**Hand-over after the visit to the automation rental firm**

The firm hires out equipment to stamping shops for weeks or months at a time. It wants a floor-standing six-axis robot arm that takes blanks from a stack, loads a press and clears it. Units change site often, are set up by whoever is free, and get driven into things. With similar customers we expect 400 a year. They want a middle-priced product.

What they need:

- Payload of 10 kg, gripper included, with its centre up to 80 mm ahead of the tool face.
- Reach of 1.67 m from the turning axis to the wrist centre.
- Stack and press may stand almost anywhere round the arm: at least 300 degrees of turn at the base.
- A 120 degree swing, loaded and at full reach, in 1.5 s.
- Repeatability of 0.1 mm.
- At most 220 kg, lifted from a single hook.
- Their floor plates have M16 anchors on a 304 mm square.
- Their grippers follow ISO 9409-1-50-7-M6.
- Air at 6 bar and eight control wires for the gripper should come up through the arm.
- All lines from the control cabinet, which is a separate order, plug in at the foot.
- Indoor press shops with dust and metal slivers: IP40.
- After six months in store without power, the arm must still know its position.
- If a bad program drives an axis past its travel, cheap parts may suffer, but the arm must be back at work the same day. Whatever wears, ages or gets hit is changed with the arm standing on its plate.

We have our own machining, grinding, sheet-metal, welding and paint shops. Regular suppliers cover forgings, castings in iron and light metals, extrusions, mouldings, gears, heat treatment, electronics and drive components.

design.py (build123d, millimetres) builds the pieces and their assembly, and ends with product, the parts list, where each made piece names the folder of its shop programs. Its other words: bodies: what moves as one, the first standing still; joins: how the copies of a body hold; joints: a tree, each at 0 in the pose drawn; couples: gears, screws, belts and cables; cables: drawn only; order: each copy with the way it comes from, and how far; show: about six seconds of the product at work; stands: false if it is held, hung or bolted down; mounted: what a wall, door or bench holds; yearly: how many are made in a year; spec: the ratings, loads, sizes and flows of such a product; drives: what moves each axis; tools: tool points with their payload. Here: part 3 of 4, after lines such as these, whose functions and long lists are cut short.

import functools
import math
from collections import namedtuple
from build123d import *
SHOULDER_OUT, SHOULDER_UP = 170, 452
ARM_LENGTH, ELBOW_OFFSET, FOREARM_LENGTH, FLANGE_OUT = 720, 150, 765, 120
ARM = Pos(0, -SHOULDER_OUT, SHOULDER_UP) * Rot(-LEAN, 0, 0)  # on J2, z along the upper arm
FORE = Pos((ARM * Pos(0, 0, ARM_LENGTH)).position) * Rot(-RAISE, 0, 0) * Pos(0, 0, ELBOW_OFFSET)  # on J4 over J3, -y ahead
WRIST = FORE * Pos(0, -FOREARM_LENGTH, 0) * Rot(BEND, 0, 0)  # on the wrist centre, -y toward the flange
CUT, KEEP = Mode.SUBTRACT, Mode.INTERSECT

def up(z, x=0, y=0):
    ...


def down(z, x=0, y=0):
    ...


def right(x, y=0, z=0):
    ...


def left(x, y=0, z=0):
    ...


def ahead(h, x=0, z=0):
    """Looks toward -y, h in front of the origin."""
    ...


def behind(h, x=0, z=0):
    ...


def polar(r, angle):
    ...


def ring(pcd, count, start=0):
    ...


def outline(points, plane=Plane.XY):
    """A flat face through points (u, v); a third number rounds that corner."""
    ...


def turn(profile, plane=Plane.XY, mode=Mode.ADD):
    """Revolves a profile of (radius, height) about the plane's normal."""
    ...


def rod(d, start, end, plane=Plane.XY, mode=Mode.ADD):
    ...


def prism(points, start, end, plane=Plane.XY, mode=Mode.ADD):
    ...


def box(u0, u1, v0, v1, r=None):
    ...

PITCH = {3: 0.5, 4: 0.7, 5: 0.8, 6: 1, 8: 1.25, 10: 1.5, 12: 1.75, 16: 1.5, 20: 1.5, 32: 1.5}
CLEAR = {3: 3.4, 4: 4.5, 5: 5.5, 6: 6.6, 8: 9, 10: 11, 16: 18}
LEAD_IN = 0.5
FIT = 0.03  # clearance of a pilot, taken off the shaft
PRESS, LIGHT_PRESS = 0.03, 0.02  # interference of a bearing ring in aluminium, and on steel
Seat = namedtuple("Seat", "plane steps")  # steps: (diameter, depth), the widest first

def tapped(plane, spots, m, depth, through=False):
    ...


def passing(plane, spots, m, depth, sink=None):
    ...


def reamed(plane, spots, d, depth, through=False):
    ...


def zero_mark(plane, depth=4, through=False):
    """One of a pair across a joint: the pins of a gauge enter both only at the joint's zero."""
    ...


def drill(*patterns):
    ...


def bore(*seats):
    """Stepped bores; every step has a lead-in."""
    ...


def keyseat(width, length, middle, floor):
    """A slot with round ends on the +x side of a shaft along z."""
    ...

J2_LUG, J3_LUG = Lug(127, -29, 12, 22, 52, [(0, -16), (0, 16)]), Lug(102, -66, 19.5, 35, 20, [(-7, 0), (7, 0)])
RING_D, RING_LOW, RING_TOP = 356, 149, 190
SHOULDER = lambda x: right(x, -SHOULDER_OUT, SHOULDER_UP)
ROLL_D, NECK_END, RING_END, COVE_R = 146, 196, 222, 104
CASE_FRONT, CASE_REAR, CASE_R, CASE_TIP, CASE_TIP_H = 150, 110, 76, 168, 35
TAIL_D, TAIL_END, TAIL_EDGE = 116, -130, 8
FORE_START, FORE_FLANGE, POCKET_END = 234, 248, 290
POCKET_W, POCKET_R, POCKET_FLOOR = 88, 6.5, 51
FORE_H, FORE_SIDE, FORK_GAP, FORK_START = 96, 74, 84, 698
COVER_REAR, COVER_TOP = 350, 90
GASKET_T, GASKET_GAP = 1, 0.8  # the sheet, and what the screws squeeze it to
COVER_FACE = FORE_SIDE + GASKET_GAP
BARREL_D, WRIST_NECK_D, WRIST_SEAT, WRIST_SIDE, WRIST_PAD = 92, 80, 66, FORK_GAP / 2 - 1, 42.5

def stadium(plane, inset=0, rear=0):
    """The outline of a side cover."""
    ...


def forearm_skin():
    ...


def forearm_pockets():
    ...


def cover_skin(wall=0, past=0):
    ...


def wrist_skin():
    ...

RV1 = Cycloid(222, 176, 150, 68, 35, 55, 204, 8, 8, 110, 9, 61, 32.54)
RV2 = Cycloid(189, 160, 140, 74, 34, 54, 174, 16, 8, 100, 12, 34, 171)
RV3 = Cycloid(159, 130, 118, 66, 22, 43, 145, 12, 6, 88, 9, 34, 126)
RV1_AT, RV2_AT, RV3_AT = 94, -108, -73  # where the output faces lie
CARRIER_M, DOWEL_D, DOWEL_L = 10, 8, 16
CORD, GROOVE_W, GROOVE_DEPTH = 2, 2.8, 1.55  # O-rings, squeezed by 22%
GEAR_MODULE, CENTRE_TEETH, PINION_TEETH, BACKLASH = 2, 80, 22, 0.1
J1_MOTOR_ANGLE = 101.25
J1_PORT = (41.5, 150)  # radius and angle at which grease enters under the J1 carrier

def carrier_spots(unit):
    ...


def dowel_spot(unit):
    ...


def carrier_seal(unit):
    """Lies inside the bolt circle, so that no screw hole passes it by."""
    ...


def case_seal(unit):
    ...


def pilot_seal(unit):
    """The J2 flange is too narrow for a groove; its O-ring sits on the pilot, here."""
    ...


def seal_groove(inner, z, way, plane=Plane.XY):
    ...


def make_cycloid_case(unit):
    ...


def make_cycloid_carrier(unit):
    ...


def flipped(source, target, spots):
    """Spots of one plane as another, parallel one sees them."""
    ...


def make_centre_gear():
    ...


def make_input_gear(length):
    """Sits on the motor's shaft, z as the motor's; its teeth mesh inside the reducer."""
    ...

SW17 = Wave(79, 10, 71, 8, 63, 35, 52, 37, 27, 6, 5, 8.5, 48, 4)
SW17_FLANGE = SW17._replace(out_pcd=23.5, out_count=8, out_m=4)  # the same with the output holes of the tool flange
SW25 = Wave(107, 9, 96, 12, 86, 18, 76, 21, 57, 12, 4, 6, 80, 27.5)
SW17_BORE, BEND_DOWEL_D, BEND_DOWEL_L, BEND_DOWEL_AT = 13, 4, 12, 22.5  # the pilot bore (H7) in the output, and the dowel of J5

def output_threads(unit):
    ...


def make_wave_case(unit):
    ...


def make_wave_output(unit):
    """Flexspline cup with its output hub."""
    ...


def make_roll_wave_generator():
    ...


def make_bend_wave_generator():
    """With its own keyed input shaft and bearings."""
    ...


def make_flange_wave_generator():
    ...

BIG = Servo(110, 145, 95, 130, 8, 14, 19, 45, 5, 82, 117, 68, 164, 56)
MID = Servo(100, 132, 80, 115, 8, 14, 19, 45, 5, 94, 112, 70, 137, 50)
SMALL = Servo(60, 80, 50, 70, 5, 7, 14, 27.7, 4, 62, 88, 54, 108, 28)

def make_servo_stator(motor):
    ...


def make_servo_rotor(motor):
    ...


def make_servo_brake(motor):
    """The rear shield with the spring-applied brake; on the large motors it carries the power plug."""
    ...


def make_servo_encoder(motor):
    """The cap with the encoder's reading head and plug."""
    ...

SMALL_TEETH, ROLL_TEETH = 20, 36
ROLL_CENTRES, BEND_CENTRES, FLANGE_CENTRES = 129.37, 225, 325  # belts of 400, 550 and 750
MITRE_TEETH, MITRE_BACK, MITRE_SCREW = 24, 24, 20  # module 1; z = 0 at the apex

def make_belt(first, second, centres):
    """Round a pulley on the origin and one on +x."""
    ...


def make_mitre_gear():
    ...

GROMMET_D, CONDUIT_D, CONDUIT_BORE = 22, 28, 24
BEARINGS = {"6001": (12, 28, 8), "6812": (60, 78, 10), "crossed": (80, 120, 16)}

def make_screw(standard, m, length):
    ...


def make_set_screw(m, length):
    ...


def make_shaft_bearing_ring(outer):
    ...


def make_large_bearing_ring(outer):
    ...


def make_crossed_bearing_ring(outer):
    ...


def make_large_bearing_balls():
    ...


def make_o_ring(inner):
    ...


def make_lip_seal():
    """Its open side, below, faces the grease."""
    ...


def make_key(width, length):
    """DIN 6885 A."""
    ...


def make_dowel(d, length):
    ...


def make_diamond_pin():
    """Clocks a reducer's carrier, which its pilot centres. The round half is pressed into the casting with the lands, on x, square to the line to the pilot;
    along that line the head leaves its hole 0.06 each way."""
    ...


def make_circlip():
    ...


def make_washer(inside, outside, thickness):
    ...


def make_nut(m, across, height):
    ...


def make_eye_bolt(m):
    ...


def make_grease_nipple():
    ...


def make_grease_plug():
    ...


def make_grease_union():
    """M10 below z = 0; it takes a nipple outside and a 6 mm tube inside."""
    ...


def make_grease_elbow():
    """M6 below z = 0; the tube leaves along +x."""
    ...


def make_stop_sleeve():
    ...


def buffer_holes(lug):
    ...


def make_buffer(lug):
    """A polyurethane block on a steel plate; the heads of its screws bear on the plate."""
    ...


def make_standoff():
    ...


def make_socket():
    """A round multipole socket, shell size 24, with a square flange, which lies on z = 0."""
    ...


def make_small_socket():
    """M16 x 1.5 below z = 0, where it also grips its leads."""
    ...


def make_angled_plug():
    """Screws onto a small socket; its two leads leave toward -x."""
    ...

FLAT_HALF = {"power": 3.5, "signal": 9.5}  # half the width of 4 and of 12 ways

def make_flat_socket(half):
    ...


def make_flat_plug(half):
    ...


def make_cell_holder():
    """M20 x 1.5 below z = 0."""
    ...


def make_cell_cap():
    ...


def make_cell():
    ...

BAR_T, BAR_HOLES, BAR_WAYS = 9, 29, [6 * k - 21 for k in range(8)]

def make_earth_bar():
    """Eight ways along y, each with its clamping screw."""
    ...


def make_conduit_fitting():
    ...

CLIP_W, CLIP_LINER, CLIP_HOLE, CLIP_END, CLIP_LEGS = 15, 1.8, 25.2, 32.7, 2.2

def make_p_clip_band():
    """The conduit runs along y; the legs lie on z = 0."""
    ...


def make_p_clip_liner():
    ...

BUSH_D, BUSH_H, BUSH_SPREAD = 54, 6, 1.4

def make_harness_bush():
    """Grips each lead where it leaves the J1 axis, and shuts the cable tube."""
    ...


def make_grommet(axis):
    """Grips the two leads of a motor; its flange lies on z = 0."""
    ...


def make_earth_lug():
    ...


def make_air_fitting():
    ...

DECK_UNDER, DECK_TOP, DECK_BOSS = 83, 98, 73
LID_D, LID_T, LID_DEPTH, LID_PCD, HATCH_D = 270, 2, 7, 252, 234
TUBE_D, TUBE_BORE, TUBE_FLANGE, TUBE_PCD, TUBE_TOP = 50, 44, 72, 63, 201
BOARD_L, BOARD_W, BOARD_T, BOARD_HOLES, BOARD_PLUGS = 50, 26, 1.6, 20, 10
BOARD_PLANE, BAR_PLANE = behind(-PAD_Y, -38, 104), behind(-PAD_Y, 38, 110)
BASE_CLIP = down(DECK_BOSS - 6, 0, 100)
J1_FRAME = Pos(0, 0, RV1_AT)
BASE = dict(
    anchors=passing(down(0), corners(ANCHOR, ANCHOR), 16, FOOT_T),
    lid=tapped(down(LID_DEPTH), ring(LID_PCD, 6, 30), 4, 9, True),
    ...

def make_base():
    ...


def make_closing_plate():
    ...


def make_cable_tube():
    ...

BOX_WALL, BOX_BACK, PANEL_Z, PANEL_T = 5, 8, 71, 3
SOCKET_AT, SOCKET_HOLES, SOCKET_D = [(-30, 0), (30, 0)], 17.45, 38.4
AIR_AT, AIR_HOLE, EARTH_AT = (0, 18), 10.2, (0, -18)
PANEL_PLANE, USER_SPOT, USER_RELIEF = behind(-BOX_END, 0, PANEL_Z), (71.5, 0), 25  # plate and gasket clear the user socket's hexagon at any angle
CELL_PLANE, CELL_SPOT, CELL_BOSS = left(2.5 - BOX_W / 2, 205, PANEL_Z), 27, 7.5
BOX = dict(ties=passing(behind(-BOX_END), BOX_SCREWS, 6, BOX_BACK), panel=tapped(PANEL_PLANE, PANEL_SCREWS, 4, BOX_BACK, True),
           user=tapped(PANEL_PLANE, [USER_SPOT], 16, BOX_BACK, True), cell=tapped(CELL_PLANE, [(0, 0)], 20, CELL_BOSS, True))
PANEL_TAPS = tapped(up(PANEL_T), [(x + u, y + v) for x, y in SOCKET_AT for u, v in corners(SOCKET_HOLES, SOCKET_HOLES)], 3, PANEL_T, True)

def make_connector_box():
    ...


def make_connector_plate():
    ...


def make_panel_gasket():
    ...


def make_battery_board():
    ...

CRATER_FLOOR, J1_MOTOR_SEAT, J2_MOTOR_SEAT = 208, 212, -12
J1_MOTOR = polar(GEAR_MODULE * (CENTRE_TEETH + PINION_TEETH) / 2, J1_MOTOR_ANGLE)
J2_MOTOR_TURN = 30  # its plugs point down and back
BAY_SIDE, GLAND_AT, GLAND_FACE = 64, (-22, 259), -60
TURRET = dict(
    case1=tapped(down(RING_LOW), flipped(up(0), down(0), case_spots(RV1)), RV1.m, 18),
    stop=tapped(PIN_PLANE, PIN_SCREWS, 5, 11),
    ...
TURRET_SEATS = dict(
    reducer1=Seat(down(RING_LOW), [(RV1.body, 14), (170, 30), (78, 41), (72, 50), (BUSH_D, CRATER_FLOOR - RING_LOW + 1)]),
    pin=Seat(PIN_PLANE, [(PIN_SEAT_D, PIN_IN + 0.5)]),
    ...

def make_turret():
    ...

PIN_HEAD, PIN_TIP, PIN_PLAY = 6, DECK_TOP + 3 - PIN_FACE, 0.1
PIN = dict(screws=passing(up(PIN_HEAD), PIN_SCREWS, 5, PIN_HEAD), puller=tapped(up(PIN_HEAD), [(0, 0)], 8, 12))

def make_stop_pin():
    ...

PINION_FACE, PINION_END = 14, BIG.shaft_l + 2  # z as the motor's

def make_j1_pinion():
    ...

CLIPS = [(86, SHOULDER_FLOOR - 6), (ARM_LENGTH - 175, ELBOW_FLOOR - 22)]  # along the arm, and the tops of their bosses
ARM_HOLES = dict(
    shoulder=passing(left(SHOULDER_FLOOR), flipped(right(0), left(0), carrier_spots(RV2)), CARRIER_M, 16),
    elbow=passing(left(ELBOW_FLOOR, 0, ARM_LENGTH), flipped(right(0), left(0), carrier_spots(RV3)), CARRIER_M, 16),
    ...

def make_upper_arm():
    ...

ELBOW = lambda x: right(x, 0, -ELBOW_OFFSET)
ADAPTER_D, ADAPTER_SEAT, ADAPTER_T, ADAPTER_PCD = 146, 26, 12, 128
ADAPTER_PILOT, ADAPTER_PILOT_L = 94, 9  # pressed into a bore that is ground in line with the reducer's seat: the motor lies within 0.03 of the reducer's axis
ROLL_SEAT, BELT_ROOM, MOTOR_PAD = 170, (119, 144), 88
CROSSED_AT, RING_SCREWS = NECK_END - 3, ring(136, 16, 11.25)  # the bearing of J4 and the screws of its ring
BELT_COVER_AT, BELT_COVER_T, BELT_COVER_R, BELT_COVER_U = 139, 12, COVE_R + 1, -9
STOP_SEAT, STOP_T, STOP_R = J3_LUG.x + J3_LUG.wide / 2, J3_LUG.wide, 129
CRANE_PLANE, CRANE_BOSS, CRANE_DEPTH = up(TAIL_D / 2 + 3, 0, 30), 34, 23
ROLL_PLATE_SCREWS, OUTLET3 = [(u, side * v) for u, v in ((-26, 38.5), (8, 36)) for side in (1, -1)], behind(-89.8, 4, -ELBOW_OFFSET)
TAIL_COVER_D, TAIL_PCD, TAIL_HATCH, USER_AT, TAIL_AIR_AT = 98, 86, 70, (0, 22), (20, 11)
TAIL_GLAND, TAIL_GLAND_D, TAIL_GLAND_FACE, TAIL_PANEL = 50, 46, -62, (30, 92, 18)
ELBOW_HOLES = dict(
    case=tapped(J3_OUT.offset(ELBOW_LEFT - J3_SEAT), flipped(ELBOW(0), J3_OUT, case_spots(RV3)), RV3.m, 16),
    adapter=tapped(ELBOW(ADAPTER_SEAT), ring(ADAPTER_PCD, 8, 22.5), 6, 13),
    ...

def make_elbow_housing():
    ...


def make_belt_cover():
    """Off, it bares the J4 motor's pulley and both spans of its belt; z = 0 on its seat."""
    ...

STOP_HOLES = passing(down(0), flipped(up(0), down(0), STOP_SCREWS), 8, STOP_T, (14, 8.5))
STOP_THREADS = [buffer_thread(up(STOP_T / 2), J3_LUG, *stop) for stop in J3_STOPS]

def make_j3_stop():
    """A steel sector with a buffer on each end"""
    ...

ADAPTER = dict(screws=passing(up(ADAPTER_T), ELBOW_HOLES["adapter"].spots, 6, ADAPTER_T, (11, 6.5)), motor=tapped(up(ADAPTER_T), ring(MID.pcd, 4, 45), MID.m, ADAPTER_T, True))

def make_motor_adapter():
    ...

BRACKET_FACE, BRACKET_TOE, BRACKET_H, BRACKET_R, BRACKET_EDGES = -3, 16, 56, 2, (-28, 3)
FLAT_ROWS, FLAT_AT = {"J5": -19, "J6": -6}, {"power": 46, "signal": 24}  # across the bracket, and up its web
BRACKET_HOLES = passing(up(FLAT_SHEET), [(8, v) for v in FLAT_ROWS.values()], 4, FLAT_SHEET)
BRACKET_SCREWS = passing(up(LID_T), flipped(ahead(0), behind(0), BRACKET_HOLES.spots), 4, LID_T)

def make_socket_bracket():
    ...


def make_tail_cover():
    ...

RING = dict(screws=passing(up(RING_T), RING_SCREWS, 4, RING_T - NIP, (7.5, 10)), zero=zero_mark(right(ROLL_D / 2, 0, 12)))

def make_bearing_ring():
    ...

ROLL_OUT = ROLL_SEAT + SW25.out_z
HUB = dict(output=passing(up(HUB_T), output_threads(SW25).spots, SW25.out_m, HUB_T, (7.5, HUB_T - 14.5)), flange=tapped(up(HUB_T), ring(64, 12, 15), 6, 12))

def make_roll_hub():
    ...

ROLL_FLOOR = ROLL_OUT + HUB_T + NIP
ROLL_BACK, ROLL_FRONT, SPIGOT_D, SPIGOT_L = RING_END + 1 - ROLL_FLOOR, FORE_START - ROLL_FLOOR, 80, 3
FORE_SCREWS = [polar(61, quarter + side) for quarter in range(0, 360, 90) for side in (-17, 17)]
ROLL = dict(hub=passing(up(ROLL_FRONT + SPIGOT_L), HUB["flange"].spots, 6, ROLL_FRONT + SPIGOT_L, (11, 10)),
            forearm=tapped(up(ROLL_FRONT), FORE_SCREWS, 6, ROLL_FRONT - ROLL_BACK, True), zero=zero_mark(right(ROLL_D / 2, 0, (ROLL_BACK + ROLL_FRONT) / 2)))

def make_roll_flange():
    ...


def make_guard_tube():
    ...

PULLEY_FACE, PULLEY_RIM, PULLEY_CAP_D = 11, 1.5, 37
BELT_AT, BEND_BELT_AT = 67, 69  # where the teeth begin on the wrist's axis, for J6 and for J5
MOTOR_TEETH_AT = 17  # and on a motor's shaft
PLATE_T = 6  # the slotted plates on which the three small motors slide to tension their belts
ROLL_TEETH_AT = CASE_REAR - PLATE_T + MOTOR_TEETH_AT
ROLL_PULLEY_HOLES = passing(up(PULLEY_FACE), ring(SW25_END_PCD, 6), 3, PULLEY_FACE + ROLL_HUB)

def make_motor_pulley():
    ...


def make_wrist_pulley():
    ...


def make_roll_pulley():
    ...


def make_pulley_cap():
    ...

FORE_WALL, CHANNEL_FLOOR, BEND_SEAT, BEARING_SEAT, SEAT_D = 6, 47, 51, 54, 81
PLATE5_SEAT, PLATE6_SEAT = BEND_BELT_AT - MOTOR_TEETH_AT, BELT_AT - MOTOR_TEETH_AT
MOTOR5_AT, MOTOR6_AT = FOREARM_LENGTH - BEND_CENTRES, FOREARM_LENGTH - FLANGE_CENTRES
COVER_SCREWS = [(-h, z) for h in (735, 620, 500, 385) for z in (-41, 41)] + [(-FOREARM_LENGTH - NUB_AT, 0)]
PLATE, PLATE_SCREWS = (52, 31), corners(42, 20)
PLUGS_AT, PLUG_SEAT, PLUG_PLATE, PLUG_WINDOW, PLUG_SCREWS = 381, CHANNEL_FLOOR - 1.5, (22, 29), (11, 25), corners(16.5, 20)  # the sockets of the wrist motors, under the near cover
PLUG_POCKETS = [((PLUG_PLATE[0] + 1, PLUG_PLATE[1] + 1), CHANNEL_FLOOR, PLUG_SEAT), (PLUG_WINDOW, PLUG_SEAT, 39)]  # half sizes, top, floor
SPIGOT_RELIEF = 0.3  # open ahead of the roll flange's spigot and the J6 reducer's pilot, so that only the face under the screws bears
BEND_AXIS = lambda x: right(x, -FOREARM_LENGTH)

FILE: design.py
FORE_HOLES = dict(
    near_cover=tapped(right(FORE_SIDE), COVER_SCREWS, 4, 9),
    far_cover=tapped(left(-FORE_SIDE), flipped(right(0), left(0), COVER_SCREWS), 4, 9),
    plate5=tapped(right(PLATE5_SEAT, -MOTOR5_AT), PLATE_SCREWS, 5, PLATE5_SEAT - 40, True),
    plate6=tapped(left(-PLATE6_SEAT, -MOTOR6_AT), PLATE_SCREWS, 5, PLATE6_SEAT - 40, True),
    bend=tapped(BEND_AXIS(BEND_SEAT), ring(SW17.pcd, SW17.count, 180 / SW17.count), 4, BEND_SEAT - FORK_GAP / 2 + 2, True),
    flange=passing(behind(FORE_START), FORE_SCREWS, 6, FORE_FLANGE - FORE_START),
    plugs=tapped(right(PLUG_SEAT, -PLUGS_AT), PLUG_SCREWS, 4, PLUG_SEAT - 40, True),
    zero=zero_mark(up(FORE_H / 2, -WRIST_SIDE - 7, -FOREARM_LENGTH)),
)
FORE_SEATS = dict(
    bend=Seat(BEND_AXIS(BEND_SEAT), [(SW17.body, BEND_SEAT - FORK_GAP / 2 + 3)]),
    bearing=Seat(left(-BEARING_SEAT, -FOREARM_LENGTH), [(BEARINGS["6812"][1] - PRESS, BEARINGS["6812"][2]), (73, BEARING_SEAT - FORK_GAP / 2 + 4)]),
    spigot=Seat(behind(FORE_START), [(SPIGOT_D, SPIGOT_L + SPIGOT_RELIEF), (30, 16)]),
)


def channel_outline(plane):
    """The opening behind a cover, with the bosses of its screws."""
    with BuildSketch(mode=Mode.PRIVATE) as opening:
        add(Face(stadium(Plane.XY, FORE_WALL, FORE_WALL)))
        with Locations(*COVER_SCREWS[:-1]):
            SlotOverall(14, 10, rotation=90, align=Align.CENTER, mode=CUT)
        with Locations(COVER_SCREWS[-1]):
            Circle(5, mode=CUT)
    return plane * opening.sketch.face()


@functools.cache
def forearm_room(stock=0, end=FORE_SIDE + 1):
    with BuildPart() as room:
        for side, motor, plate, seat in ((1, MOTOR5_AT, PLATE5_SEAT, BEND_SEAT), (-1, MOTOR6_AT, PLATE6_SEAT, BEARING_SEAT)):
            with BuildPart():
                extrude(channel_outline(right(side * CHANNEL_FLOOR)), end - CHANNEL_FLOOR, dir=(side, 0, 0))
                prism(box(-motor - PLATE[0] - 1, -motor + PLATE[0] + 1, -28, 28, 4), 0, side * (plate + stock), right(0), CUT)
                prism(box(-830, -FOREARM_LENGTH + 46, -50, 50), 0, side * seat, right(0), CUT)
                rod(SEAT_D - 1, 0, side * (seat + stock), BEND_AXIS(0), CUT)
        prism(box(-40, 40, -42, 42, 6), 330, 626, ahead(0))
        turn([(0, FORE_START + 14), (40, FORE_START + 14, 8), (42, 335), (0, 335)], ahead(0))
        for motor in (MOTOR5_AT, MOTOR6_AT):
            prism(box(-motor - 34, -motor + 34, -41, 41, 3), -PLATE6_SEAT - 5, PLATE5_SEAT + 5, right(0))
    return room.part


def make_forearm():
    with BuildPart() as forearm:
        add(forearm_skin())
        add([forearm_pockets(), forearm_room()], mode=CUT)
        for (u, v), top, floor in PLUG_POCKETS:
            prism(box(-u, u, -v, v, POCKET_R), floor, top + 1, right(0, -PLUGS_AT), CUT)
        bore(*FORE_SEATS.values())
        drill(*FORE_HOLES.values())
    return forearm.part


COVER_WALL, COVER_EAR = 4, 3
COVER_HOLES = passing(right(COVER_TOP), COVER_SCREWS, 4, COVER_TOP - COVER_FACE, (8, COVER_TOP - COVER_FACE - COVER_EAR))


def cover_outside():
    with BuildPart() as cover:
        add(cover_skin())
        turn([(0, COVER_FACE), (5.2, COVER_FACE), (5, COVER_FACE + COVER_EAR + 2), (0, COVER_FACE + COVER_EAR + 2)], right(0, *COVER_SCREWS[-1]))
    return cover.part


def cover_room(past=1):
    with BuildPart() as room:
        add(cover_skin(COVER_WALL, past))
        for y, z in COVER_SCREWS:
            turn([(0, COVER_FACE - 5), (7, COVER_FACE - 5), (7.6, COVER_TOP), (0, COVER_TOP)], right(0, y, z), CUT)
    return room.part


def make_side_cover():
    with BuildPart() as cover:
        add(cover_outside())
        add(cover_room(), mode=CUT)
        drill(COVER_HOLES)
    return cover.part


def make_cover_gasket():
    with BuildPart() as gasket:
        with BuildSketch():
            add(Face(stadium(Plane.XY, 1)))
            with Locations(COVER_SCREWS[-1]):
                Circle(5)
            add(channel_outline(Plane.XY), mode=CUT)
            with Locations(*COVER_SCREWS):
                Circle(CLEAR[4] / 2, mode=CUT)
        extrude(amount=GASKET_T)
    return gasket.part


PLATE_TAPS = tapped(up(PLATE_T), ring(SMALL.pcd, 4, 45), SMALL.m, PLATE_T, True)
PLATE_SLOT = 9.5


def slotted_plate(edge, slots):
    with BuildPart() as plate:
        with BuildSketch():
            add(outline(edge))
            Circle(SMALL.pilot / 2 + 0.3, mode=CUT)
            with Locations(*slots):
                SlotOverall(PLATE_SLOT, CLEAR[5], mode=CUT)
        extrude(amount=PLATE_T)
        drill(PLATE_TAPS)
    return plate.part


def make_motor_plate():
    return slotted_plate(box(-PLATE[0], PLATE[0], -PLATE[1], PLATE[1], 3), PLATE_SCREWS)


def make_roll_motor_plate():
    notch = [(BELT_COVER_U - 7, 46.8, 1), (BELT_COVER_U - 7, 35, 2), (BELT_COVER_U + 7, 35, 2), (BELT_COVER_U + 7, 45.3, 1)]  # round a screw of the belt cover
    side = [(-36, 49, 3), *notch, (14, 43.5, 10), (33, 32, 3)]
    return slotted_plate([*[(u, -v, r) for u, v, r in side], *side[::-1]], ROLL_PLATE_SCREWS)


PLUG_TAPS = tapped(up(PLATE_T), [(0, -14), (0, 14)], 16, PLATE_T, True)
PLUG_HOLES = passing(up(PLATE_T), PLUG_SCREWS, 4, PLATE_T)


def make_plug_plate():
    with BuildPart() as plate:
        prism(box(-PLUG_PLATE[0], PLUG_PLATE[0], -PLUG_PLATE[1], PLUG_PLATE[1], 6), 0, PLATE_T)
        drill(PLUG_TAPS, PLUG_HOLES)
    return plate.part


# ---------------------------------------------------------------- wrist
BEND_OUT, WEB_T, CROSS_BORE, TRUNNION_PCD = BEND_SEAT + SW17.flange - SW17.out_z, 4.5, 38, 49
INNER_BEARING, OUTER_BEARING = 30, 54  # from the wrist centre, on both bevel shafts
NECK_BORE, NECK_BORE_END = 26, 12  # passes the mitre gear; its mouth is the shoulder of a 6001 bearing, 26 at most, and has no chamfer
NECK_SEAL = 55  # O-ring under the flange of the J6 reducer, between its pilot and its screws
WRIST_HOLES = dict(
    output=passing(right(BEND_OUT), output_threads(SW17).spots, SW17.out_m, WEB_T),
    dowel=reamed(right(BEND_OUT), [(BEND_DOWEL_AT, 0)], BEND_DOWEL_D, BEND_DOWEL_L / 2),
    trunnion=tapped(left(-WRIST_SIDE), ring(TRUNNION_PCD, 6, 30), 4, 9),
    unit=tapped(ahead(WRIST_SEAT), ring(SW17.pcd, SW17.count, 180 / SW17.count), 4, 7.5),
    nipple=tapped(behind(2 - BARREL_D / 2), [(0, 0)], 6, (BARREL_D - CROSS_BORE) / 2 - 1, True),  # both into the room of the mitre gears
    outlet=tapped(down(2 - BARREL_D / 2), [(0, 0)], 6, (BARREL_D - CROSS_BORE) / 2 - 1, True),
    zero5=zero_mark(up(BARREL_D / 2, 6 - WRIST_SIDE)),
    zero6=zero_mark(up(WRIST_PAD, 0, -56)),
)
WRIST_SEATS = dict(
    output=Seat(right(WRIST_SIDE), [(SW17.body + 2, WRIST_SIDE - BEND_OUT), (SW17_BORE, WRIST_SIDE - BEND_OUT + WEB_T + 1)]),
    cross=Seat(left(-WRIST_SIDE), [(CROSS_BORE, WRIST_SIDE + BEND_OUT - WEB_T), (SW17_BORE, WRIST_SIDE + BEND_OUT - 2)]),
    neck=Seat(ahead(WRIST_SEAT), [(SW17.pilot, SW17.pilot_l + SPIGOT_RELIEF), (BEARINGS["6001"][1], WRIST_SEAT - INNER_BEARING)]),
)

def make_wrist_body():
    with BuildPart() as body:
        add(wrist_skin())
        bore(*WRIST_SEATS.values())
        rod(NECK_BORE, NECK_BORE_END, INNER_BEARING, ahead(0), CUT)
        seal_groove(NECK_SEAL, WRIST_SEAT, -1, ahead(0))
        drill(*WRIST_HOLES.values())
    return body.part


# Under the heads of the J5 output screws; its pilot centres the wrist body on the reducer. Six M5 at 10 kN hold 97 N m by friction, and the dowel alone bears the peak of 54.
# Disc, screws and the output's face are bedded in liquid gasket, which keeps the grease in. z = 0 on the web
DISC_D, DISC_T, DISC_PILOT = CROSS_BORE - 1, 1.5, WEB_T + 6
DISC_PROFILE = [(0, DISC_PILOT), (SW17_BORE / 2 - 0.5, DISC_PILOT), ((SW17_BORE - FIT) / 2, DISC_PILOT - 0.5), ((SW17_BORE - FIT) / 2, 0), (DISC_D / 2, 0), (DISC_D / 2, -DISC_T), (0, -DISC_T)]
DISC_HOLES = passing(down(-DISC_T), WRIST_HOLES["output"].spots, SW17.out_m, DISC_T)


def make_clamp_disc():
    with BuildPart() as disc:
        turn(DISC_PROFILE)
        drill(DISC_HOLES)
    return disc.part


SEAL_GROOVE = (CROSS_BORE - 2 * GROOVE_DEPTH, 34, 34 + GROOVE_W)
CLIP_GROOVE = (29.4, INNER_BEARING - 1.3, INNER_BEARING)  # DIN 472, 28 bore
TRUNNION_PROFILE = [(14.5, 26), (CROSS_BORE / 2 - 0.5, 26), (CROSS_BORE / 2 - FIT / 2, 26.5), (CROSS_BORE / 2 - FIT / 2, WRIST_SIDE), (29.5, WRIST_SIDE), (29.99, WRIST_SIDE + 0.5),
                    (29.99, BEARING_SEAT), (32.5, BEARING_SEAT),
                    (32.5, BEARING_SEAT + 3), (18, BEARING_SEAT + 3), (18, 64), (12, 64), (12, OUTER_BEARING + 8), (14, OUTER_BEARING + 8), (14, 26.5)]
TRUNNION_HOLES = passing(up(BEARING_SEAT + 3), ring(TRUNNION_PCD, 6, 30), 4, BEARING_SEAT + 3 - WRIST_SIDE, (8, 3))


def make_trunnion():
    with BuildPart() as trunnion:
        turn(TRUNNION_PROFILE)
        rod(*CLIP_GROOVE, mode=CUT)
        turn(box(SEAL_GROOVE[0] / 2, CROSS_BORE / 2 + 1, *SEAL_GROOVE[1:]), mode=CUT)
        drill(TRUNNION_HOLES)
    return trunnion.part


SPACER_D, SPACER_BORE, SPACER_L = 27.9, 24, OUTER_BEARING - INNER_BEARING - BEARINGS["6001"][2]


def make_bearing_spacer():
    """Between the outer rings of a bevel shaft's bearings."""
    with BuildPart() as spacer:
        turn(box(SPACER_BORE / 2, SPACER_D / 2, 0, SPACER_L))
    return spacer.part


SHAFT_END, SHAFT_KEY, SHAFT_FLAT = BELT_AT + PULLEY_FACE - 0.3, (3, 10, 71.6, 3.2), (3.5, MITRE_SCREW - 3, MITRE_SCREW + 3)
JOURNAL = 12.01  # k5
SHAFT_PROFILE = [(0, 10.5), (3.7, 10.5), (4, 10.8), (4, MITRE_BACK), (5.7, MITRE_BACK), (JOURNAL / 2, MITRE_BACK + 0.3), (JOURNAL / 2, INNER_BEARING + 8), (7.5, INNER_BEARING + 8),
                 (7.5, OUTER_BEARING),
                 (JOURNAL / 2, OUTER_BEARING), (JOURNAL / 2, BELT_AT - PULLEY_RIM - 0.3), (5.7, BELT_AT - PULLEY_RIM), (5, BELT_AT - PULLEY_RIM), (5, SHAFT_END - 0.3), (4.7, SHAFT_END),
                 (0, SHAFT_END)]
SHAFT_TAP = tapped(up(SHAFT_END), [(0, 0)], 4, 10)


def make_bevel_shaft():
    with BuildPart() as shaft:
        turn(SHAFT_PROFILE)
        keyseat(*SHAFT_KEY)
        prism(box(SHAFT_FLAT[0], 6, -5, 5), *SHAFT_FLAT[1:], mode=CUT)
        drill(SHAFT_TAP)
    return shaft.part


# z = 0 on the output of the J6 reducer. The 63 outside, the 50 bolt circle and its M6 threads at 45 degree steps from the 6 H7 dowel hole are those of ISO 9409-1-50-7-M6,
# which include the four of 50-4-M6. So is the 31.5 H7 recess, which centres the tool; the output screws stand under its floor, clear of its wall.
TOOL_D, TOOL_PCD, TOOL_T = 63, 50, FLANGE_OUT - WRIST_SEAT - SW17.out_z
TOOL_RECESS, TOOL_FLOOR = 31.5, TOOL_T - 6.5
TOOL_SEAL = 13  # O-ring in a recess round the bore of the output, inside the screws: it keeps the J6 reducer's grease in
TOOL_SEAL_R = TOOL_SEAL / 2 + CORD
TOOL_PROFILE = [(SW17.out / 2 + 0.3, -1.5), (TOOL_D / 2 - 0.5, -1.5), (TOOL_D / 2, -1), (TOOL_D / 2, TOOL_T - 0.7), (TOOL_D / 2 - 0.7, TOOL_T),
                (TOOL_RECESS / 2 + LEAD_IN, TOOL_T), (TOOL_RECESS / 2, TOOL_T - LEAD_IN), (TOOL_RECESS / 2, TOOL_FLOOR), (0, TOOL_FLOOR), (0, GROOVE_DEPTH),
                (TOOL_SEAL_R, GROOVE_DEPTH), (TOOL_SEAL_R, 0.3), (TOOL_SEAL_R + 0.3, 0), (SW17.out / 2, 0), (SW17.out / 2, -1.2)]
TOOL_SPOTS = ring(TOOL_PCD, 8, 90)
TOOL = dict(output=passing(up(TOOL_FLOOR), output_threads(SW17_FLANGE).spots, SW17_FLANGE.out_m, TOOL_FLOOR, (7.5, 4.5)), gripper=tapped(up(TOOL_T), TOOL_SPOTS[1:], 6, 10),
            dowel=reamed(up(TOOL_T), TOOL_SPOTS[:1], 6, 8), zero=zero_mark(behind(-TOOL_D / 2, 0, 3), 2.5))


def make_tool_flange():
    with BuildPart() as flange:
        turn(TOOL_PROFILE)
        drill(*TOOL.values())
    return flange.part


# ================================================================ where the units stand
ARM_ELBOW = ARM * Pos(0, 0, ARM_LENGTH)
CASE2, CARRIER2 = SHOULDER(RV2_AT).location, ARM * right(RV2_AT).location
CASE3, CARRIER3 = FORE * ELBOW(RV3_AT).location, ARM_ELBOW * right(RV3_AT).location
ADAPTER_AT = FORE * ELBOW(ADAPTER_SEAT).location
M1 = down(J1_MOTOR_SEAT, *J1_MOTOR).location * Rot(0, 0, -90)
M2 = left(J2_MOTOR_SEAT, -SHOULDER_OUT, SHOULDER_UP).location * Rot(0, 0, -J2_MOTOR_TURN)
M3 = FORE * left(ADAPTER_SEAT + ADAPTER_T, 0, -ELBOW_OFFSET).location
PLATE4 = FORE * ahead(CASE_REAR - PLATE_T, ROLL_CENTRES).location
M4 = PLATE4 * Rot(0, 0, -90)
M5 = FORE * right(PLATE5_SEAT, -MOTOR5_AT).location
M6 = FORE * left(-PLATE6_SEAT, -MOTOR6_AT).location * Rot(0, 0, 180)
SHAFT1 = M1 * Rot(0, 0, 90 - J1_MOTOR_ANGLE + 180 / PINION_TEETH)  # a gap of the pinion faces the centre gear
UNIT4, HUB4, FLANGE4, RING4, BEARING4 = (FORE * ahead(h).location for h in (ROLL_SEAT, ROLL_OUT, ROLL_FLOOR, NECK_END, CROSSED_AT))
STOP1, STOP3 = TURRET_SEATS["pin"].plane.location, FORE * ELBOW(STOP_SEAT - STOP_T).location
BUFFERS = [TURRET["back_stop"].plane.location, TURRET["front_stop"].plane.location, *[STOP3 * thread.plane.location for thread in STOP_THREADS]]
PULLEY4 = FORE * behind(ROLL_TEETH_AT + PULLEY_FACE).location
UNIT5, OUTPUT5 = FORE * left(BEND_SEAT + SW17.flange, -FOREARM_LENGTH).location, WRIST * left(BEND_SEAT + SW17.flange).location
DISC_AT, PULLEY5 = WRIST * right(BEND_OUT - WEB_T).location, FORE * BEND_AXIS(BEND_BELT_AT).location * Rot(0, 0, 180)
UNIT6, TRUNNION = WRIST * ahead(WRIST_SEAT).location, WRIST * left(0).location
CROSS, NECK = FORE * left(0, -FOREARM_LENGTH).location, WRIST * ahead(0).location * Rot(0, 0, 180 / MITRE_TEETH)
PULLEY6, TOOL_AT = CROSS * Pos(0, 0, BELT_AT), UNIT6 * Pos(0, 0, SW17.out_z)
ON_MOTOR = Pos(0, 0, MOTOR_TEETH_AT)
PULLEYS = [M4 * ON_MOTOR, M5 * ON_MOTOR, M6 * ON_MOTOR, PULLEY5, PULLEY6]
PANEL_AT, SQUEEZED = PANEL_PLANE.location * Pos(0, 0, GASKET_GAP), Pos(0, 0, (GASKET_GAP - GASKET_T) / 2)
BOARD_AT, BAR_AT, HOLDER_AT = BOARD_PLANE.offset(8).location, BAR_PLANE.location, CELL_PLANE.location
PLUG_PLATE_AT = FORE * right(PLUG_SEAT, -PLUGS_AT).location
WRIST_SOCKETS = [*[PLUG_PLATE_AT * Pos(*at, PLATE_T) for at in PLUG_TAPS.spots], FORE * ELBOW_HOLES["socket"].plane.location]  # of J5, J6 and J4
SIDES = [FORE, FORE * Rot(0, 180, 0)]
GLANDS = [left(GLAND_FACE, *GLAND_AT).location, FORE * left(TAIL_GLAND_FACE, -TAIL_GLAND).location]
GEAR2, GEAR3 = 84, 100  # reach of the input gears from the motors' flanges
TAIL_AT, BRACKET_AT, CRANE_EYE = (FORE * plane.location for plane in (behind(TAIL_END), ahead(TAIL_END), CRANE_PLANE))
FLATS = {kind: [BRACKET_AT * right(BRACKET_FACE, v, z).location * Rot(0, 0, angle) for v, angle in zip(FLAT_ROWS.values(), (90, -90))] for kind, z in FLAT_AT.items()}  # latches outward
AIR_PORTS = [(PANEL_AT * Pos(*AIR_AT), PANEL_T), (TAIL_AT * Pos(*TAIL_AIR_AT), LID_T)]
USER_SOCKETS = [PANEL_PLANE.location * Pos(*BOX["user"].spots[0]), TAIL_AT * Pos(*USER_AT, LID_T)]
GREASE_UNION, GREASE_ELBOW = BASE["union"].plane.location, down(DECK_BOSS, *polar(*J1_PORT)).location * Rot(0, 0, -J1_PORT[1])
EARTH = PANEL_AT * down(0, *EARTH_AT).location * Rot(0, 0, -90)
GROMMETS = {"J1": TURRET["leads"].plane.location, "J3": FORE * ELBOW_HOLES["leads"].plane.location * Rot(0, 0, 180)}
WAVE6 = NECK * Pos(0, 0, WRIST_SEAT)
CLIP_AT = [*[ARM * left(top, 0, z).location for z, top in CLIPS], BASE_CLIP.location]
NIPPLES = [GREASE_UNION * Pos(0, 0, 9), ARM * ARM_HOLES["shoulder_nipple"].plane.location, ARM * ARM_HOLES["elbow_nipple"].plane.location, WRIST * WRIST_HOLES["nipple"].plane.location]
OUTLETS = [TURRET["outlet1"].plane.location * Pos(*TURRET["outlet1"].spots[0]), TURRET["outlet2"].plane.location * Pos(*TURRET["outlet2"].spots[0]), FORE * OUTLET3.location,
           WRIST * WRIST_HOLES["outlet"].plane.location]
WORLD = Pos()


def seats(frame, holes, lift=0):
    """Where the heads bear: lift above the face of the holes, or in their counterbores."""
    return [frame * holes.plane.location * Pos(x, y, lift - (holes.sink[1] if holes.sink else 0)) for x, y in holes.spots]


def motor_seats(frame, motor):
    return [frame * down(-motor.flange).location * Pos(*spot) for spot in ring(motor.pcd, 4, 45)]


def key_seat(frame, floor, middle):
    return frame * Plane((floor, 0, middle), (0, 0, 1), (1, 0, 0)).location


def seal_seat(frame, z, way):
    return frame * Pos(0, 0, z + way * GROOVE_DEPTH / 2)


# Every screw goes in with medium thread locker, but for those that carry the earth. The cap screws are of class 12.9.
CAP, BUTTON = "ISO4762", "ISO7380"
SCREWS = {  # standard, thread, length, seats
    "Closing plate screw": (BUTTON, 4, 10, seats(WORLD, BASE["lid"], LID_T)),
    "J1 carrier screw": (CAP, 10, 35, seats(WORLD, BASE["carrier"])),
    "Cable tube screw": (CAP, 4, 10, seats(WORLD, BASE["tube"], 4)),
    "Box screw": (CAP, 6, 130, seats(WORLD, BOX["ties"])),
    "Connector plate screw": (CAP, 4, 12, seats(WORLD, BOX["panel"], PANEL_T + GASKET_GAP)),
    "Socket screw": (CAP, 3, 6, seats(PANEL_AT, PANEL_TAPS, 3)),
    "Earth screw": (CAP, 5, 10, [EARTH * Pos(0, 0, 1.6)]),
    "Earth bar screw": (CAP, 4, 16, seats(WORLD, BASE["earth"], BAR_T)),
    "Board screw": (CAP, 3, 6, seats(WORLD, BASE["board"], 8 + BOARD_T)),
    "J1 case screw": (CAP, 8, 35, seats(WORLD, TURRET["case1"], RV1.over - RV1.under)),
    "J1 stop screw": (CAP, 5, 16, seats(STOP1, PIN["screws"])),
    "J1 motor screw": (CAP, 8, 25, motor_seats(M1, BIG)),
    "J1 gear screw": (CAP, 6, 20, [SHAFT1 * Pos(0, 0, PINION_END + 2)]),
    "J2 buffer screw": (CAP, 4, 10, [seat for place in BUFFERS[:2] for seat in seats(place, buffer_holes(J2_LUG))]),
    "J2 case screw": (CAP, 8, 35, seats(WORLD, TURRET["case2"], RV2.over - RV2.under)),
    "J2 motor screw": (CAP, 8, 25, motor_seats(M2, BIG)),
    "J2 gear screw": (CAP, 6, 25, [M2 * Pos(0, 0, BIG.shaft_l + 8)]),
    "J2 carrier screw": (CAP, 10, 30, seats(ARM, ARM_HOLES["shoulder"])),
    "J3 carrier screw": (CAP, 10, 30, seats(ARM, ARM_HOLES["elbow"])),
    "Clip screw": (CAP, 6, 12, [place * Pos(CLIP_HOLE, 0, CLIP_LEGS) for place in CLIP_AT]),
    "J3 case screw": (CAP, 6, 35, seats(FORE, ELBOW_HOLES["case"], RV3.over - RV3.under)),
    "J3 stop screw": (CAP, 8, 25, seats(STOP3, STOP_HOLES)),
    "J3 buffer screw": (CAP, 4, 10, [seat for place in BUFFERS[2:] for seat in seats(place, buffer_holes(J3_LUG))]),
    "Adapter screw": (CAP, 6, 16, seats(ADAPTER_AT, ADAPTER["screws"])),
    "J3 motor screw": (CAP, 8, 25, motor_seats(M3, MID)),
    "J3 gear screw": (CAP, 6, 25, [M3 * Pos(0, 0, MID.shaft_l + 8)]),
    "J4 case screw": (CAP, 4, 16, seats(FORE, ELBOW_HOLES["roll"], SW25.flange)),
    "J4 motor screw": (CAP, 5, 12, motor_seats(M4, SMALL)),
    "J4 plate screw": (CAP, 5, 16, seats(FORE, ELBOW_HOLES["plate"], PLATE_T)),
    "Belt cover screw": (CAP, 4, 35, seats(FORE, ELBOW_HOLES["belt_cover"])),
    "Roll pulley screw": (CAP, 3, 20, seats(PULLEY4, ROLL_PULLEY_HOLES)),
    "Tail cover screw": (BUTTON, 4, 10, seats(FORE, ELBOW_HOLES["cover"], LID_T)),
    "Bracket screw": (BUTTON, 4, 8, seats(TAIL_AT, BRACKET_SCREWS)),
    "J4 output screw": (CAP, 4, 20, seats(HUB4, HUB["output"])),
    "Bearing ring screw": (CAP, 4, 25, seats(RING4, RING["screws"])),
    "Roll flange screw": (CAP, 6, 25, seats(FLANGE4, ROLL["hub"])),
    "Forearm screw": (CAP, 6, 25, seats(FORE, ROLL["forearm"]._replace(plane=ahead(FORE_FLANGE)))),
    "J5 motor screw": (CAP, 5, 12, motor_seats(M5, SMALL)),
    "J6 motor screw": (CAP, 5, 12, motor_seats(M6, SMALL)),
    "J5 plate screw": (CAP, 5, 16, seats(FORE, FORE_HOLES["plate5"], PLATE_T)),
    "J6 plate screw": (CAP, 5, 16, seats(FORE, FORE_HOLES["plate6"], PLATE_T)),
    "Plug plate screw": (CAP, 4, 12, seats(PLUG_PLATE_AT, PLUG_HOLES)),
    "Pulley screw": (BUTTON, 4, 10, [place * Pos(0, 0, PULLEY_FACE + LID_T) for place in PULLEYS]),
    "J5 case screw": (CAP, 4, 16, seats(FORE, FORE_HOLES["bend"], SW17.flange)),
    "J5 output screw": (CAP, 5, 12, seats(DISC_AT, DISC_HOLES)),
    "Trunnion screw": (CAP, 4, 20, seats(TRUNNION, TRUNNION_HOLES)),
    "J6 case screw": (CAP, 4, 16, seats(WRIST, WRIST_HOLES["unit"], SW17.flange)),
    "J6 input screw": (BUTTON, 4, 10, [WAVE6 * Pos(0, 0, 13)]),
    "Tool flange screw": (CAP, 4, 12, seats(TOOL_AT, TOOL["output"])),
    "Near cover screw": (CAP, 4, 10, seats(SIDES[0], COVER_HOLES)),
    "Far cover screw": (CAP, 4, 10, seats(SIDES[1], COVER_HOLES)),
}


def screws(name):
    standard, m, length, places = SCREWS[name]
    return [place * make_screw(standard, m, length) for place in places]


if __name__ == "__main__":
    big, mid, small = ([make(motor) for make in (make_servo_stator, make_servo_rotor, make_servo_brake, make_servo_encoder)] for motor in (BIG, MID, SMALL))
    wave_case = make_wave_case(SW17)
    cover, gasket, plate, cap = make_side_cover(), make_cover_gasket(), make_motor_plate(), make_pulley_cap()
    motor_pulley, wrist_pulley, shaft, mitre = make_motor_pulley(), make_wrist_pulley(), make_bevel_shaft(), make_mitre_gear()
    bevel_bearings = [frame * Pos(0, 0, z) for frame in (CROSS, NECK) for z in (INNER_BEARING, OUTER_BEARING)]
    large_bearings = [Pos(0, 0, RV1_AT + 86), TRUNNION * Pos(0, 0, BEARING_SEAT - 10)]
    assembly = Compound(children=[
        WORLD * make_base(),  # Base-1
        Pos(0, 0, LID_DEPTH - LID_T) * make_closing_plate(),  # Closing plate-1
        Pos(0, 0, DECK_BOSS) * make_cable_tube(),  # Cable tube-1
        Pos(0, 0, DECK_BOSS + GROOVE_W / 2) * make_o_ring(TUBE_D + GROOVE_DEPTH - CORD),  # Tube O-ring-1
        *[place * make_set_screw(8, 10) for place in seats(WORLD, BASE["clamping"])],  # Deck plug
        GREASE_UNION * make_grease_union(),  # Grease union-1
        GREASE_ELBOW * make_grease_elbow(),  # Grease elbow-1
        WORLD * make_connector_box(),  # Connector box-1
        HOLDER_AT * make_cell_holder(),  # Cell holder-1
        HOLDER_AT * make_cell(),  # Cell-1
        HOLDER_AT * make_cell_cap(),  # Cell cap-1
        *[place * make_small_socket() for place in USER_SOCKETS],  # User socket
        USER_SOCKETS[1] * Pos(0, 0, -LID_T - 3) * make_nut(16, 19, 3),  # User socket nut-1
        PANEL_PLANE.location * SQUEEZED * make_panel_gasket(),  # Panel gasket-1
        PANEL_AT * make_connector_plate(),  # Connector plate-1
        PANEL_AT * Pos(*SOCKET_AT[0], PANEL_T) * make_socket(),  # Motor socket-1
        PANEL_AT * Pos(*SOCKET_AT[1], PANEL_T) * make_socket(),  # Encoder socket-1
        *[place * Pos(0, 0, wall) * make_air_fitting() for place, wall in AIR_PORTS],  # Air port
        *[place * Pos(0, 0, -5) * make_nut(10, 16, 5) for place, wall in AIR_PORTS],  # Air port nut
        EARTH * make_washer(5.3, 10, 0.6),  # Earth lock washer-1
        EARTH * Pos(0, 0, 0.6) * make_earth_lug(),  # Earth lug-1
        PANEL_AT * Pos(*EARTH_AT, PANEL_T) * make_nut(5, 8, 4.7),  # Earth nut-1
        BAR_AT * make_earth_bar(),  # Earth bar-1
        GROMMETS["J1"] * make_grommet("J1"),  # Grommet-1
        GROMMETS["J3"] * make_grommet("J3"),  # J3 grommet-1
        *[place * make_standoff() for place in seats(WORLD, BASE["board"])],  # Standoff
        BOARD_AT * make_battery_board(),  # Battery board-1
        J1_FRAME * make_cycloid_carrier(RV1),  # J1 reducer carrier-1
        J1_FRAME * make_cycloid_case(RV1),  # J1 reducer case-1
        J1_FRAME * make_centre_gear(),  # J1 centre gear-1
        seal_seat(J1_FRAME, 0, 1) * make_o_ring(carrier_seal(RV1)),  # J1 carrier O-ring-1
        seal_seat(J1_FRAME, RV1.over, -1) * make_o_ring(case_seal(RV1)),  # J1 case O-ring-1
        Pos(0, 0, RING_LOW + 42) * make_lip_seal(),  # J1 lip seal-1
        Pos(0, 0, CRATER_FLOOR - BUSH_H) * make_harness_bush(),  # Harness bush-1
        WORLD * make_turret(),  # Turret-1
        STOP1 * make_stop_pin(),  # Stop pin-1
        STOP1 * Pos(0, 0, PIN_TIP + 1) * make_stop_sleeve(),  # J1 buffer-1
        *[place * make_buffer(J2_LUG) for place in BUFFERS[:2]],  # Stop buffer
        *[place * make_buffer(J3_LUG) for place in BUFFERS[2:]],  # J3 buffer
        CRANE_EYE * make_eye_bolt(12),  # Crane eye-1
        M1 * big[0],  # J1 motor stator-1
        SHAFT1 * big[1],  # J1 motor rotor-1
        M1 * big[2],  # J1 motor brake-1
        M1 * big[3],  # J1 motor encoder-1
        SHAFT1 * make_j1_pinion(),  # J1 pinion-1
        SHAFT1 * Pos(0, 0, PINION_END) * make_washer(6.6, 24, 2),  # J1 gear washer-1
        CASE2 * make_cycloid_case(RV2),  # J2 reducer case-1
        CARRIER2 * make_cycloid_carrier(RV2),  # J2 reducer carrier-1
        M2 * make_input_gear(GEAR2),  # J2 input gear-1
        seal_seat(CARRIER2, 0, 1) * make_o_ring(carrier_seal(RV2)),  # J2 carrier O-ring-1
        CASE2 * Pos(0, 0, pilot_seal(RV2)) * make_o_ring(RV2.body - GROOVE_DEPTH - CORD),  # J2 case O-ring-1
        M2 * big[0],  # J2 motor stator-1
        M2 * big[1],  # J2 motor rotor-1
        M2 * big[2],  # J2 motor brake-1
        M2 * big[3],  # J2 motor encoder-1
        *[seal_seat(place, 0, 1) * make_o_ring(BIG.pilot) for place in (M1, M2)],  # Motor O-ring
        ARM * make_upper_arm(),  # Upper arm-1
        *[place * make_p_clip_band() for place in CLIP_AT],  # Clip band
        *[place * make_p_clip_liner() for place in CLIP_AT],  # Clip liner
        CASE3 * make_cycloid_case(RV3),  # J3 reducer case-1
        CARRIER3 * make_cycloid_carrier(RV3),  # J3 reducer carrier-1
        M3 * make_input_gear(GEAR3),  # J3 input gear-1
        seal_seat(CARRIER3, 0, 1) * make_o_ring(carrier_seal(RV3)),  # J3 carrier O-ring-1
        seal_seat(CASE3, RV3.over, -1) * make_o_ring(case_seal(RV3)),  # J3 case O-ring-1
        FORE * make_elbow_housing(),  # Elbow housing-1
        STOP3 * make_j3_stop(),  # J3 stop-1
        FORE * ahead(BELT_COVER_AT).location * make_belt_cover(),  # Belt cover-1
        ADAPTER_AT * make_motor_adapter(),  # Motor adapter-1
        seal_seat(ADAPTER_AT, 0, -1) * make_o_ring(ADAPTER_PILOT),  # Adapter O-ring-1
        M3 * mid[0],  # J3 motor stator-1
        M3 * mid[1],  # J3 motor rotor-1
        M3 * mid[2],  # J3 motor brake-1
        M3 * mid[3],  # J3 motor encoder-1
        seal_seat(M3, 0, 1) * make_o_ring(MID.pilot),  # J3 motor O-ring-1
        *[key_seat(place, BIG.shaft / 2 - 3.5, 26) * make_key(6, 25) for place in (SHAFT1, M2, M3)],  # Gear key
        *[place * Pos(*dowel_spot(unit)[0], -DOWEL_L / 2) * make_diamond_pin() for place, unit in ((J1_FRAME, RV1), (CARRIER2, RV2), (CARRIER3, RV3))],  # Dowel
        *[place * make_grease_nipple() for place in NIPPLES],  # Grease nipple
        *[place * make_grease_plug() for place in OUTLETS],  # Grease plug
        *[place * make_conduit_fitting() for place in GLANDS],  # Conduit fitting
        TAIL_AT * make_tail_cover(),  # Tail cover-1
        BRACKET_AT * make_socket_bracket(),  # Socket bracket-1
        *[place * make_nut(4, 7, 3.2) for place in seats(BRACKET_AT, BRACKET_HOLES)],  # Bracket nut
        *[place * make_flat_socket(FLAT_HALF["power"]) for place in FLATS["power"]],  # Tail power socket
        *[place * make_flat_plug(FLAT_HALF["power"]) for place in FLATS["power"]],  # Tail power plug
        *[place * make_flat_socket(FLAT_HALF["signal"]) for place in FLATS["signal"]],  # Tail signal socket
        *[place * make_flat_plug(FLAT_HALF["signal"]) for place in FLATS["signal"]],  # Tail signal plug
        PLATE4 * make_roll_motor_plate(),  # Roll motor plate-1
        M4 * small[0],  # J4 motor stator-1
        M4 * small[1],  # J4 motor rotor-1
        M4 * small[2],  # J4 motor brake-1
        M4 * small[3],  # J4 motor encoder-1
        UNIT4 * make_wave_case(SW25),  # J4 reducer case-1
        UNIT4 * make_wave_output(SW25),  # J4 reducer output-1

        UNIT4 * make_roll_wave_generator(),  # J4 wave generator-1
        PULLEY4 * make_roll_pulley(),  # Roll pulley-1
        FORE * ahead(ROLL_TEETH_AT + PULLEY_FACE / 2).location * make_belt(ROLL_TEETH, SMALL_TEETH, ROLL_CENTRES),  # J4 belt-1
        HUB4 * make_roll_hub(),  # Roll hub-1
        BEARING4 * make_crossed_bearing_ring(False),  # J4 bearing inner ring-1
        BEARING4 * make_crossed_bearing_ring(True),  # J4 bearing outer ring-1
        RING4 * make_bearing_ring(),  # Bearing ring-1
        FLANGE4 * make_roll_flange(),  # Roll flange-1
        FLANGE4 * Pos(0, 0, ROLL_FRONT + SPIGOT_L - 2) * make_guard_tube(),  # Guard tube-1
        FORE * make_forearm(),  # Forearm-1
        *[side * cover for side in SIDES],  # Side cover
        *[side * right(FORE_SIDE).location * SQUEEZED * gasket for side in SIDES],  # Cover gasket
        *[place * plate for place in (M5, M6)],  # Motor plate
        PLUG_PLATE_AT * make_plug_plate(),  # Plug plate-1
        *[place * make_small_socket() for place in WRIST_SOCKETS],  # Wrist socket
        *[place * make_angled_plug() for place in WRIST_SOCKETS],  # Wrist plug
        M5 * small[0],  # J5 motor stator-1
        M5 * small[1],  # J5 motor rotor-1
        M5 * small[2],  # J5 motor brake-1
        M5 * small[3],  # J5 motor encoder-1
        M6 * small[0],  # J6 motor stator-1
        M6 * small[1],  # J6 motor rotor-1
        M6 * small[2],  # J6 motor brake-1
        M6 * small[3],  # J6 motor encoder-1
        *[place * motor_pulley for place in PULLEYS[:3]],  # Motor pulley
        *[place * wrist_pulley for place in PULLEYS[3:]],  # Wrist pulley
        *[place * Pos(0, 0, PULLEY_FACE) * cap for place in PULLEYS],  # Pulley cap
        *[key_seat(place, SMALL.shaft / 2 - 3, 16) * make_key(5, 16) for place in (M4, M5, M6)],  # Pulley key
        *[key_seat(place, SHAFT_KEY[3], z) * make_key(*SHAFT_KEY[:2]) for place, z in ((UNIT5, -12.6), (CROSS, SHAFT_KEY[2]), (NECK, SHAFT_KEY[2]))],  # Shaft key
        FORE * BEND_AXIS(BEND_BELT_AT + PULLEY_FACE / 2).location * make_belt(SMALL_TEETH, SMALL_TEETH, BEND_CENTRES),  # J5 belt-1
        PULLEY6 * Pos(0, 0, PULLEY_FACE / 2) * Rot(0, 0, 180) * make_belt(SMALL_TEETH, SMALL_TEETH, FLANGE_CENTRES),  # J6 belt-1
        UNIT5 * wave_case,  # J5 reducer case-1
        OUTPUT5 * make_wave_output(SW17),  # J5 reducer output-1
        UNIT5 * make_bend_wave_generator(),  # J5 wave generator-1
        WRIST * make_wrist_body(),  # Wrist body-1
        DISC_AT * make_clamp_disc(),  # Clamp disc-1
        DISC_AT * Pos(BEND_DOWEL_AT, 0, WEB_T - BEND_DOWEL_L / 2) * make_dowel(BEND_DOWEL_D, BEND_DOWEL_L),  # J5 dowel-1
        TRUNNION * make_trunnion(),  # Trunnion-1
        TRUNNION * Pos(0, 0, sum(SEAL_GROOVE[1:]) / 2) * make_o_ring(CROSS_BORE - GROOVE_DEPTH - CORD),  # Trunnion O-ring-1
        TRUNNION * Pos(0, 0, INNER_BEARING - 1.2) * make_circlip(),  # Circlip-1
        *[place * shaft for place in (CROSS, NECK)],  # Bevel shaft
        *[place * Pos(0, 0, OUTER_BEARING - SPACER_L) * make_bearing_spacer() for place in (CROSS, NECK)],  # Bearing spacer
        *[place * mitre for place in (CROSS, NECK)],  # Mitre gear
        *[place * right(SHAFT_FLAT[0] + 5, 0, MITRE_SCREW).location * make_set_screw(4, 5) for place in (CROSS, NECK)],  # Set screw
        *[place * make_shaft_bearing_ring(False) for place in bevel_bearings],  # Shaft bearing inner ring
        *[place * make_shaft_bearing_ring(True) for place in bevel_bearings],  # Shaft bearing outer ring
        *[place * make_large_bearing_ring(False) for place in large_bearings],  # Large bearing inner ring
        *[place * make_large_bearing_ring(True) for place in large_bearings],  # Large bearing outer ring
        *[place * make_large_bearing_balls() for place in large_bearings],  # Large bearing balls
        UNIT6 * wave_case,  # J6 reducer case-1
        UNIT6 * make_wave_output(SW17_FLANGE),  # J6 reducer output-1
        WAVE6 * make_flange_wave_generator(),  # J6 wave generator-1
        WAVE6 * Pos(0, 0, 12) * make_washer(4.3, 12, 1),  # J6 input washer-1
        TOOL_AT * make_tool_flange(),  # Tool flange-1
        seal_seat(UNIT6, 0, -1) * make_o_ring(NECK_SEAL),  # J6 case O-ring-1
        seal_seat(TOOL_AT, 0, 1) * make_o_ring(TOOL_SEAL),  # J6 output O-ring-1
        *screws("Closing plate screw"),  # Closing plate screw
        *screws("J1 carrier screw"),  # J1 carrier screw
        *screws("Cable tube screw"),  # Cable tube screw
        *screws("Box screw"),  # Box screw
        *screws("Connector plate screw"),  # Connector plate screw
        *screws("Socket screw"),  # Socket screw
        *screws("Earth screw"),  # Earth screw
        *screws("Earth bar screw"),  # Earth bar screw
        *screws("Board screw"),  # Board screw
        *screws("J1 case screw"),  # J1 case screw
        *screws("J1 stop screw"),  # J1 stop screw
        *screws("J1 motor screw"),  # J1 motor screw
        *screws("J1 gear screw"),  # J1 gear screw
        *screws("J2 buffer screw"),  # J2 buffer screw
        *screws("J2 case screw"),  # J2 case screw
        *screws("J2 motor screw"),  # J2 motor screw
        *screws("J2 gear screw"),  # J2 gear screw
        *screws("J2 carrier screw"),  # J2 carrier screw
        *screws("J3 carrier screw"),  # J3 carrier screw
        *screws("Clip screw"),  # Clip screw
        *screws("J3 case screw"),  # J3 case screw
        *screws("J3 stop screw"),  # J3 stop screw
        *screws("J3 buffer screw"),  # J3 buffer screw
        *screws("Adapter screw"),  # Adapter screw
        *screws("J3 motor screw"),  # J3 motor screw
        *screws("J3 gear screw"),  # J3 gear screw
        *screws("J4 case screw"),  # J4 case screw
        *screws("J4 motor screw"),  # J4 motor screw
        *screws("J4 plate screw"),  # J4 plate screw
        *screws("Belt cover screw"),  # Belt cover screw
        *screws("Roll pulley screw"),  # Roll pulley screw
        *screws("Tail cover screw"),  # Tail cover screw
        *screws("Bracket screw"),  # Bracket screw
        *screws("J4 output screw"),  # J4 output screw
        *screws("Bearing ring screw"),  # Bearing ring screw
        *screws("Roll flange screw"),  # Roll flange screw
        *screws("Forearm screw"),  # Forearm screw
        *screws("J5 motor screw"),  # J5 motor screw
        *screws("J6 motor screw"),  # J6 motor screw
        *screws("J5 plate screw"),  # J5 plate screw
        *screws("J6 plate screw"),  # J6 plate screw
        *screws("Plug plate screw"),  # Plug plate screw
        *screws("Pulley screw"),  # Pulley screw
        *screws("J5 case screw"),  # J5 case screw
        *screws("J5 output screw"),  # J5 output screw
        *screws("Trunnion screw"),  # Trunnion screw
        *screws("J6 case screw"),  # J6 case screw
        *screws("J6 input screw"),  # J6 input screw
        *screws("Tool flange screw"),  # Tool flange screw
        *screws("Near cover screw"),  # Near cover screw
        *screws("Far cover screw"),  # Far cover screw
    ])


# ================================================================ the product
ORANGE, BLACK = "#e8641e paint", "#2b2b2d paint"
MOTOR_PARTS = ("stator", "rotor", "brake", "encoder")
COUPLING, CAP_THREAD = {"d": 16, "pitch": 0.75, "from": [0, 0, 12], "to": [0, 0, 5]}, {"d": 18, "pitch": 1, "from": [0, 0, 8], "to": [0, 0, 2.5]}
P_CLIP = f"retaining clamp DIN 3016-1, {CONDUIT_D} x {CLIP_W}, rubber-lined steel, M6"


def spot(frame, *point):
    return [round(v, 2) for v in (frame * Pos(*point)).position]


def way(frame, *direction):
    return [round(v, 5) for v in (frame * Pos(*direction)).position - frame.position]


def threads(*patterns):
    return [{"male": False, "d": h.d, "pitch": PITCH[h.d], "from": spot(h.plane.location, x, y, 0),
             "to": spot(h.plane.location, x, y, -h.depth)} for h in patterns if h.kind == "tapped" for x, y in h.spots]


def stud(d, length, pitch=None):
    return {"male": True, "d": d, "pitch": pitch or PITCH[d], "from": [0, 0, 0], "to": [0, 0, -length]}


def made(folder, material, finish, *patterns):
    return {"folder": folder, "material": material, "finish": finish, **({"threads": threads(*patterns)} if patterns else {})}


def bought(name, material, finish, grams, thread_list=None, **more):
    return {"bought": name, "material": material, "finish": finish, "grams": grams, **({"threads": thread_list} if thread_list else {}), **more}


def servo(axis, motor, rating, grams):
    name, end = f"{axis} AC servo motor {rating}, with shaft oil seal, thermal protector, 24 V brake, 17-bit absolute encoder and leads", 4 if motor is SMALL else 6
    return {f"{axis} motor stator": bought(name, "aluminium", BLACK, grams[0]),
            f"{axis} motor rotor": bought(name, "steel", "bright steel", grams[1], threads(tapped(up(motor.shaft_l), [(0, 0)], end, 3.4 * end))),
            f"{axis} motor brake": bought(name, "steel", BLACK, grams[2]),
            f"{axis} motor encoder": bought(name, "aluminium", BLACK, grams[3])}


def cycloid(axis, unit, rating, gear, grams):
    name = f"cycloidal reducer {rating}, {unit.ratio} to 1, with main bearings"
    return {f"{axis} reducer case": bought(name, "alloy steel", "blackened steel", grams[0]),
            f"{axis} reducer carrier": bought(name, "alloy steel", "grey steel", grams[1], threads(tapped(down(0), flipped(up(0), down(0), carrier_spots(unit)), CARRIER_M, 20))),
            f"{axis} {gear}": bought(name, "alloy steel", "bright steel", grams[2])}
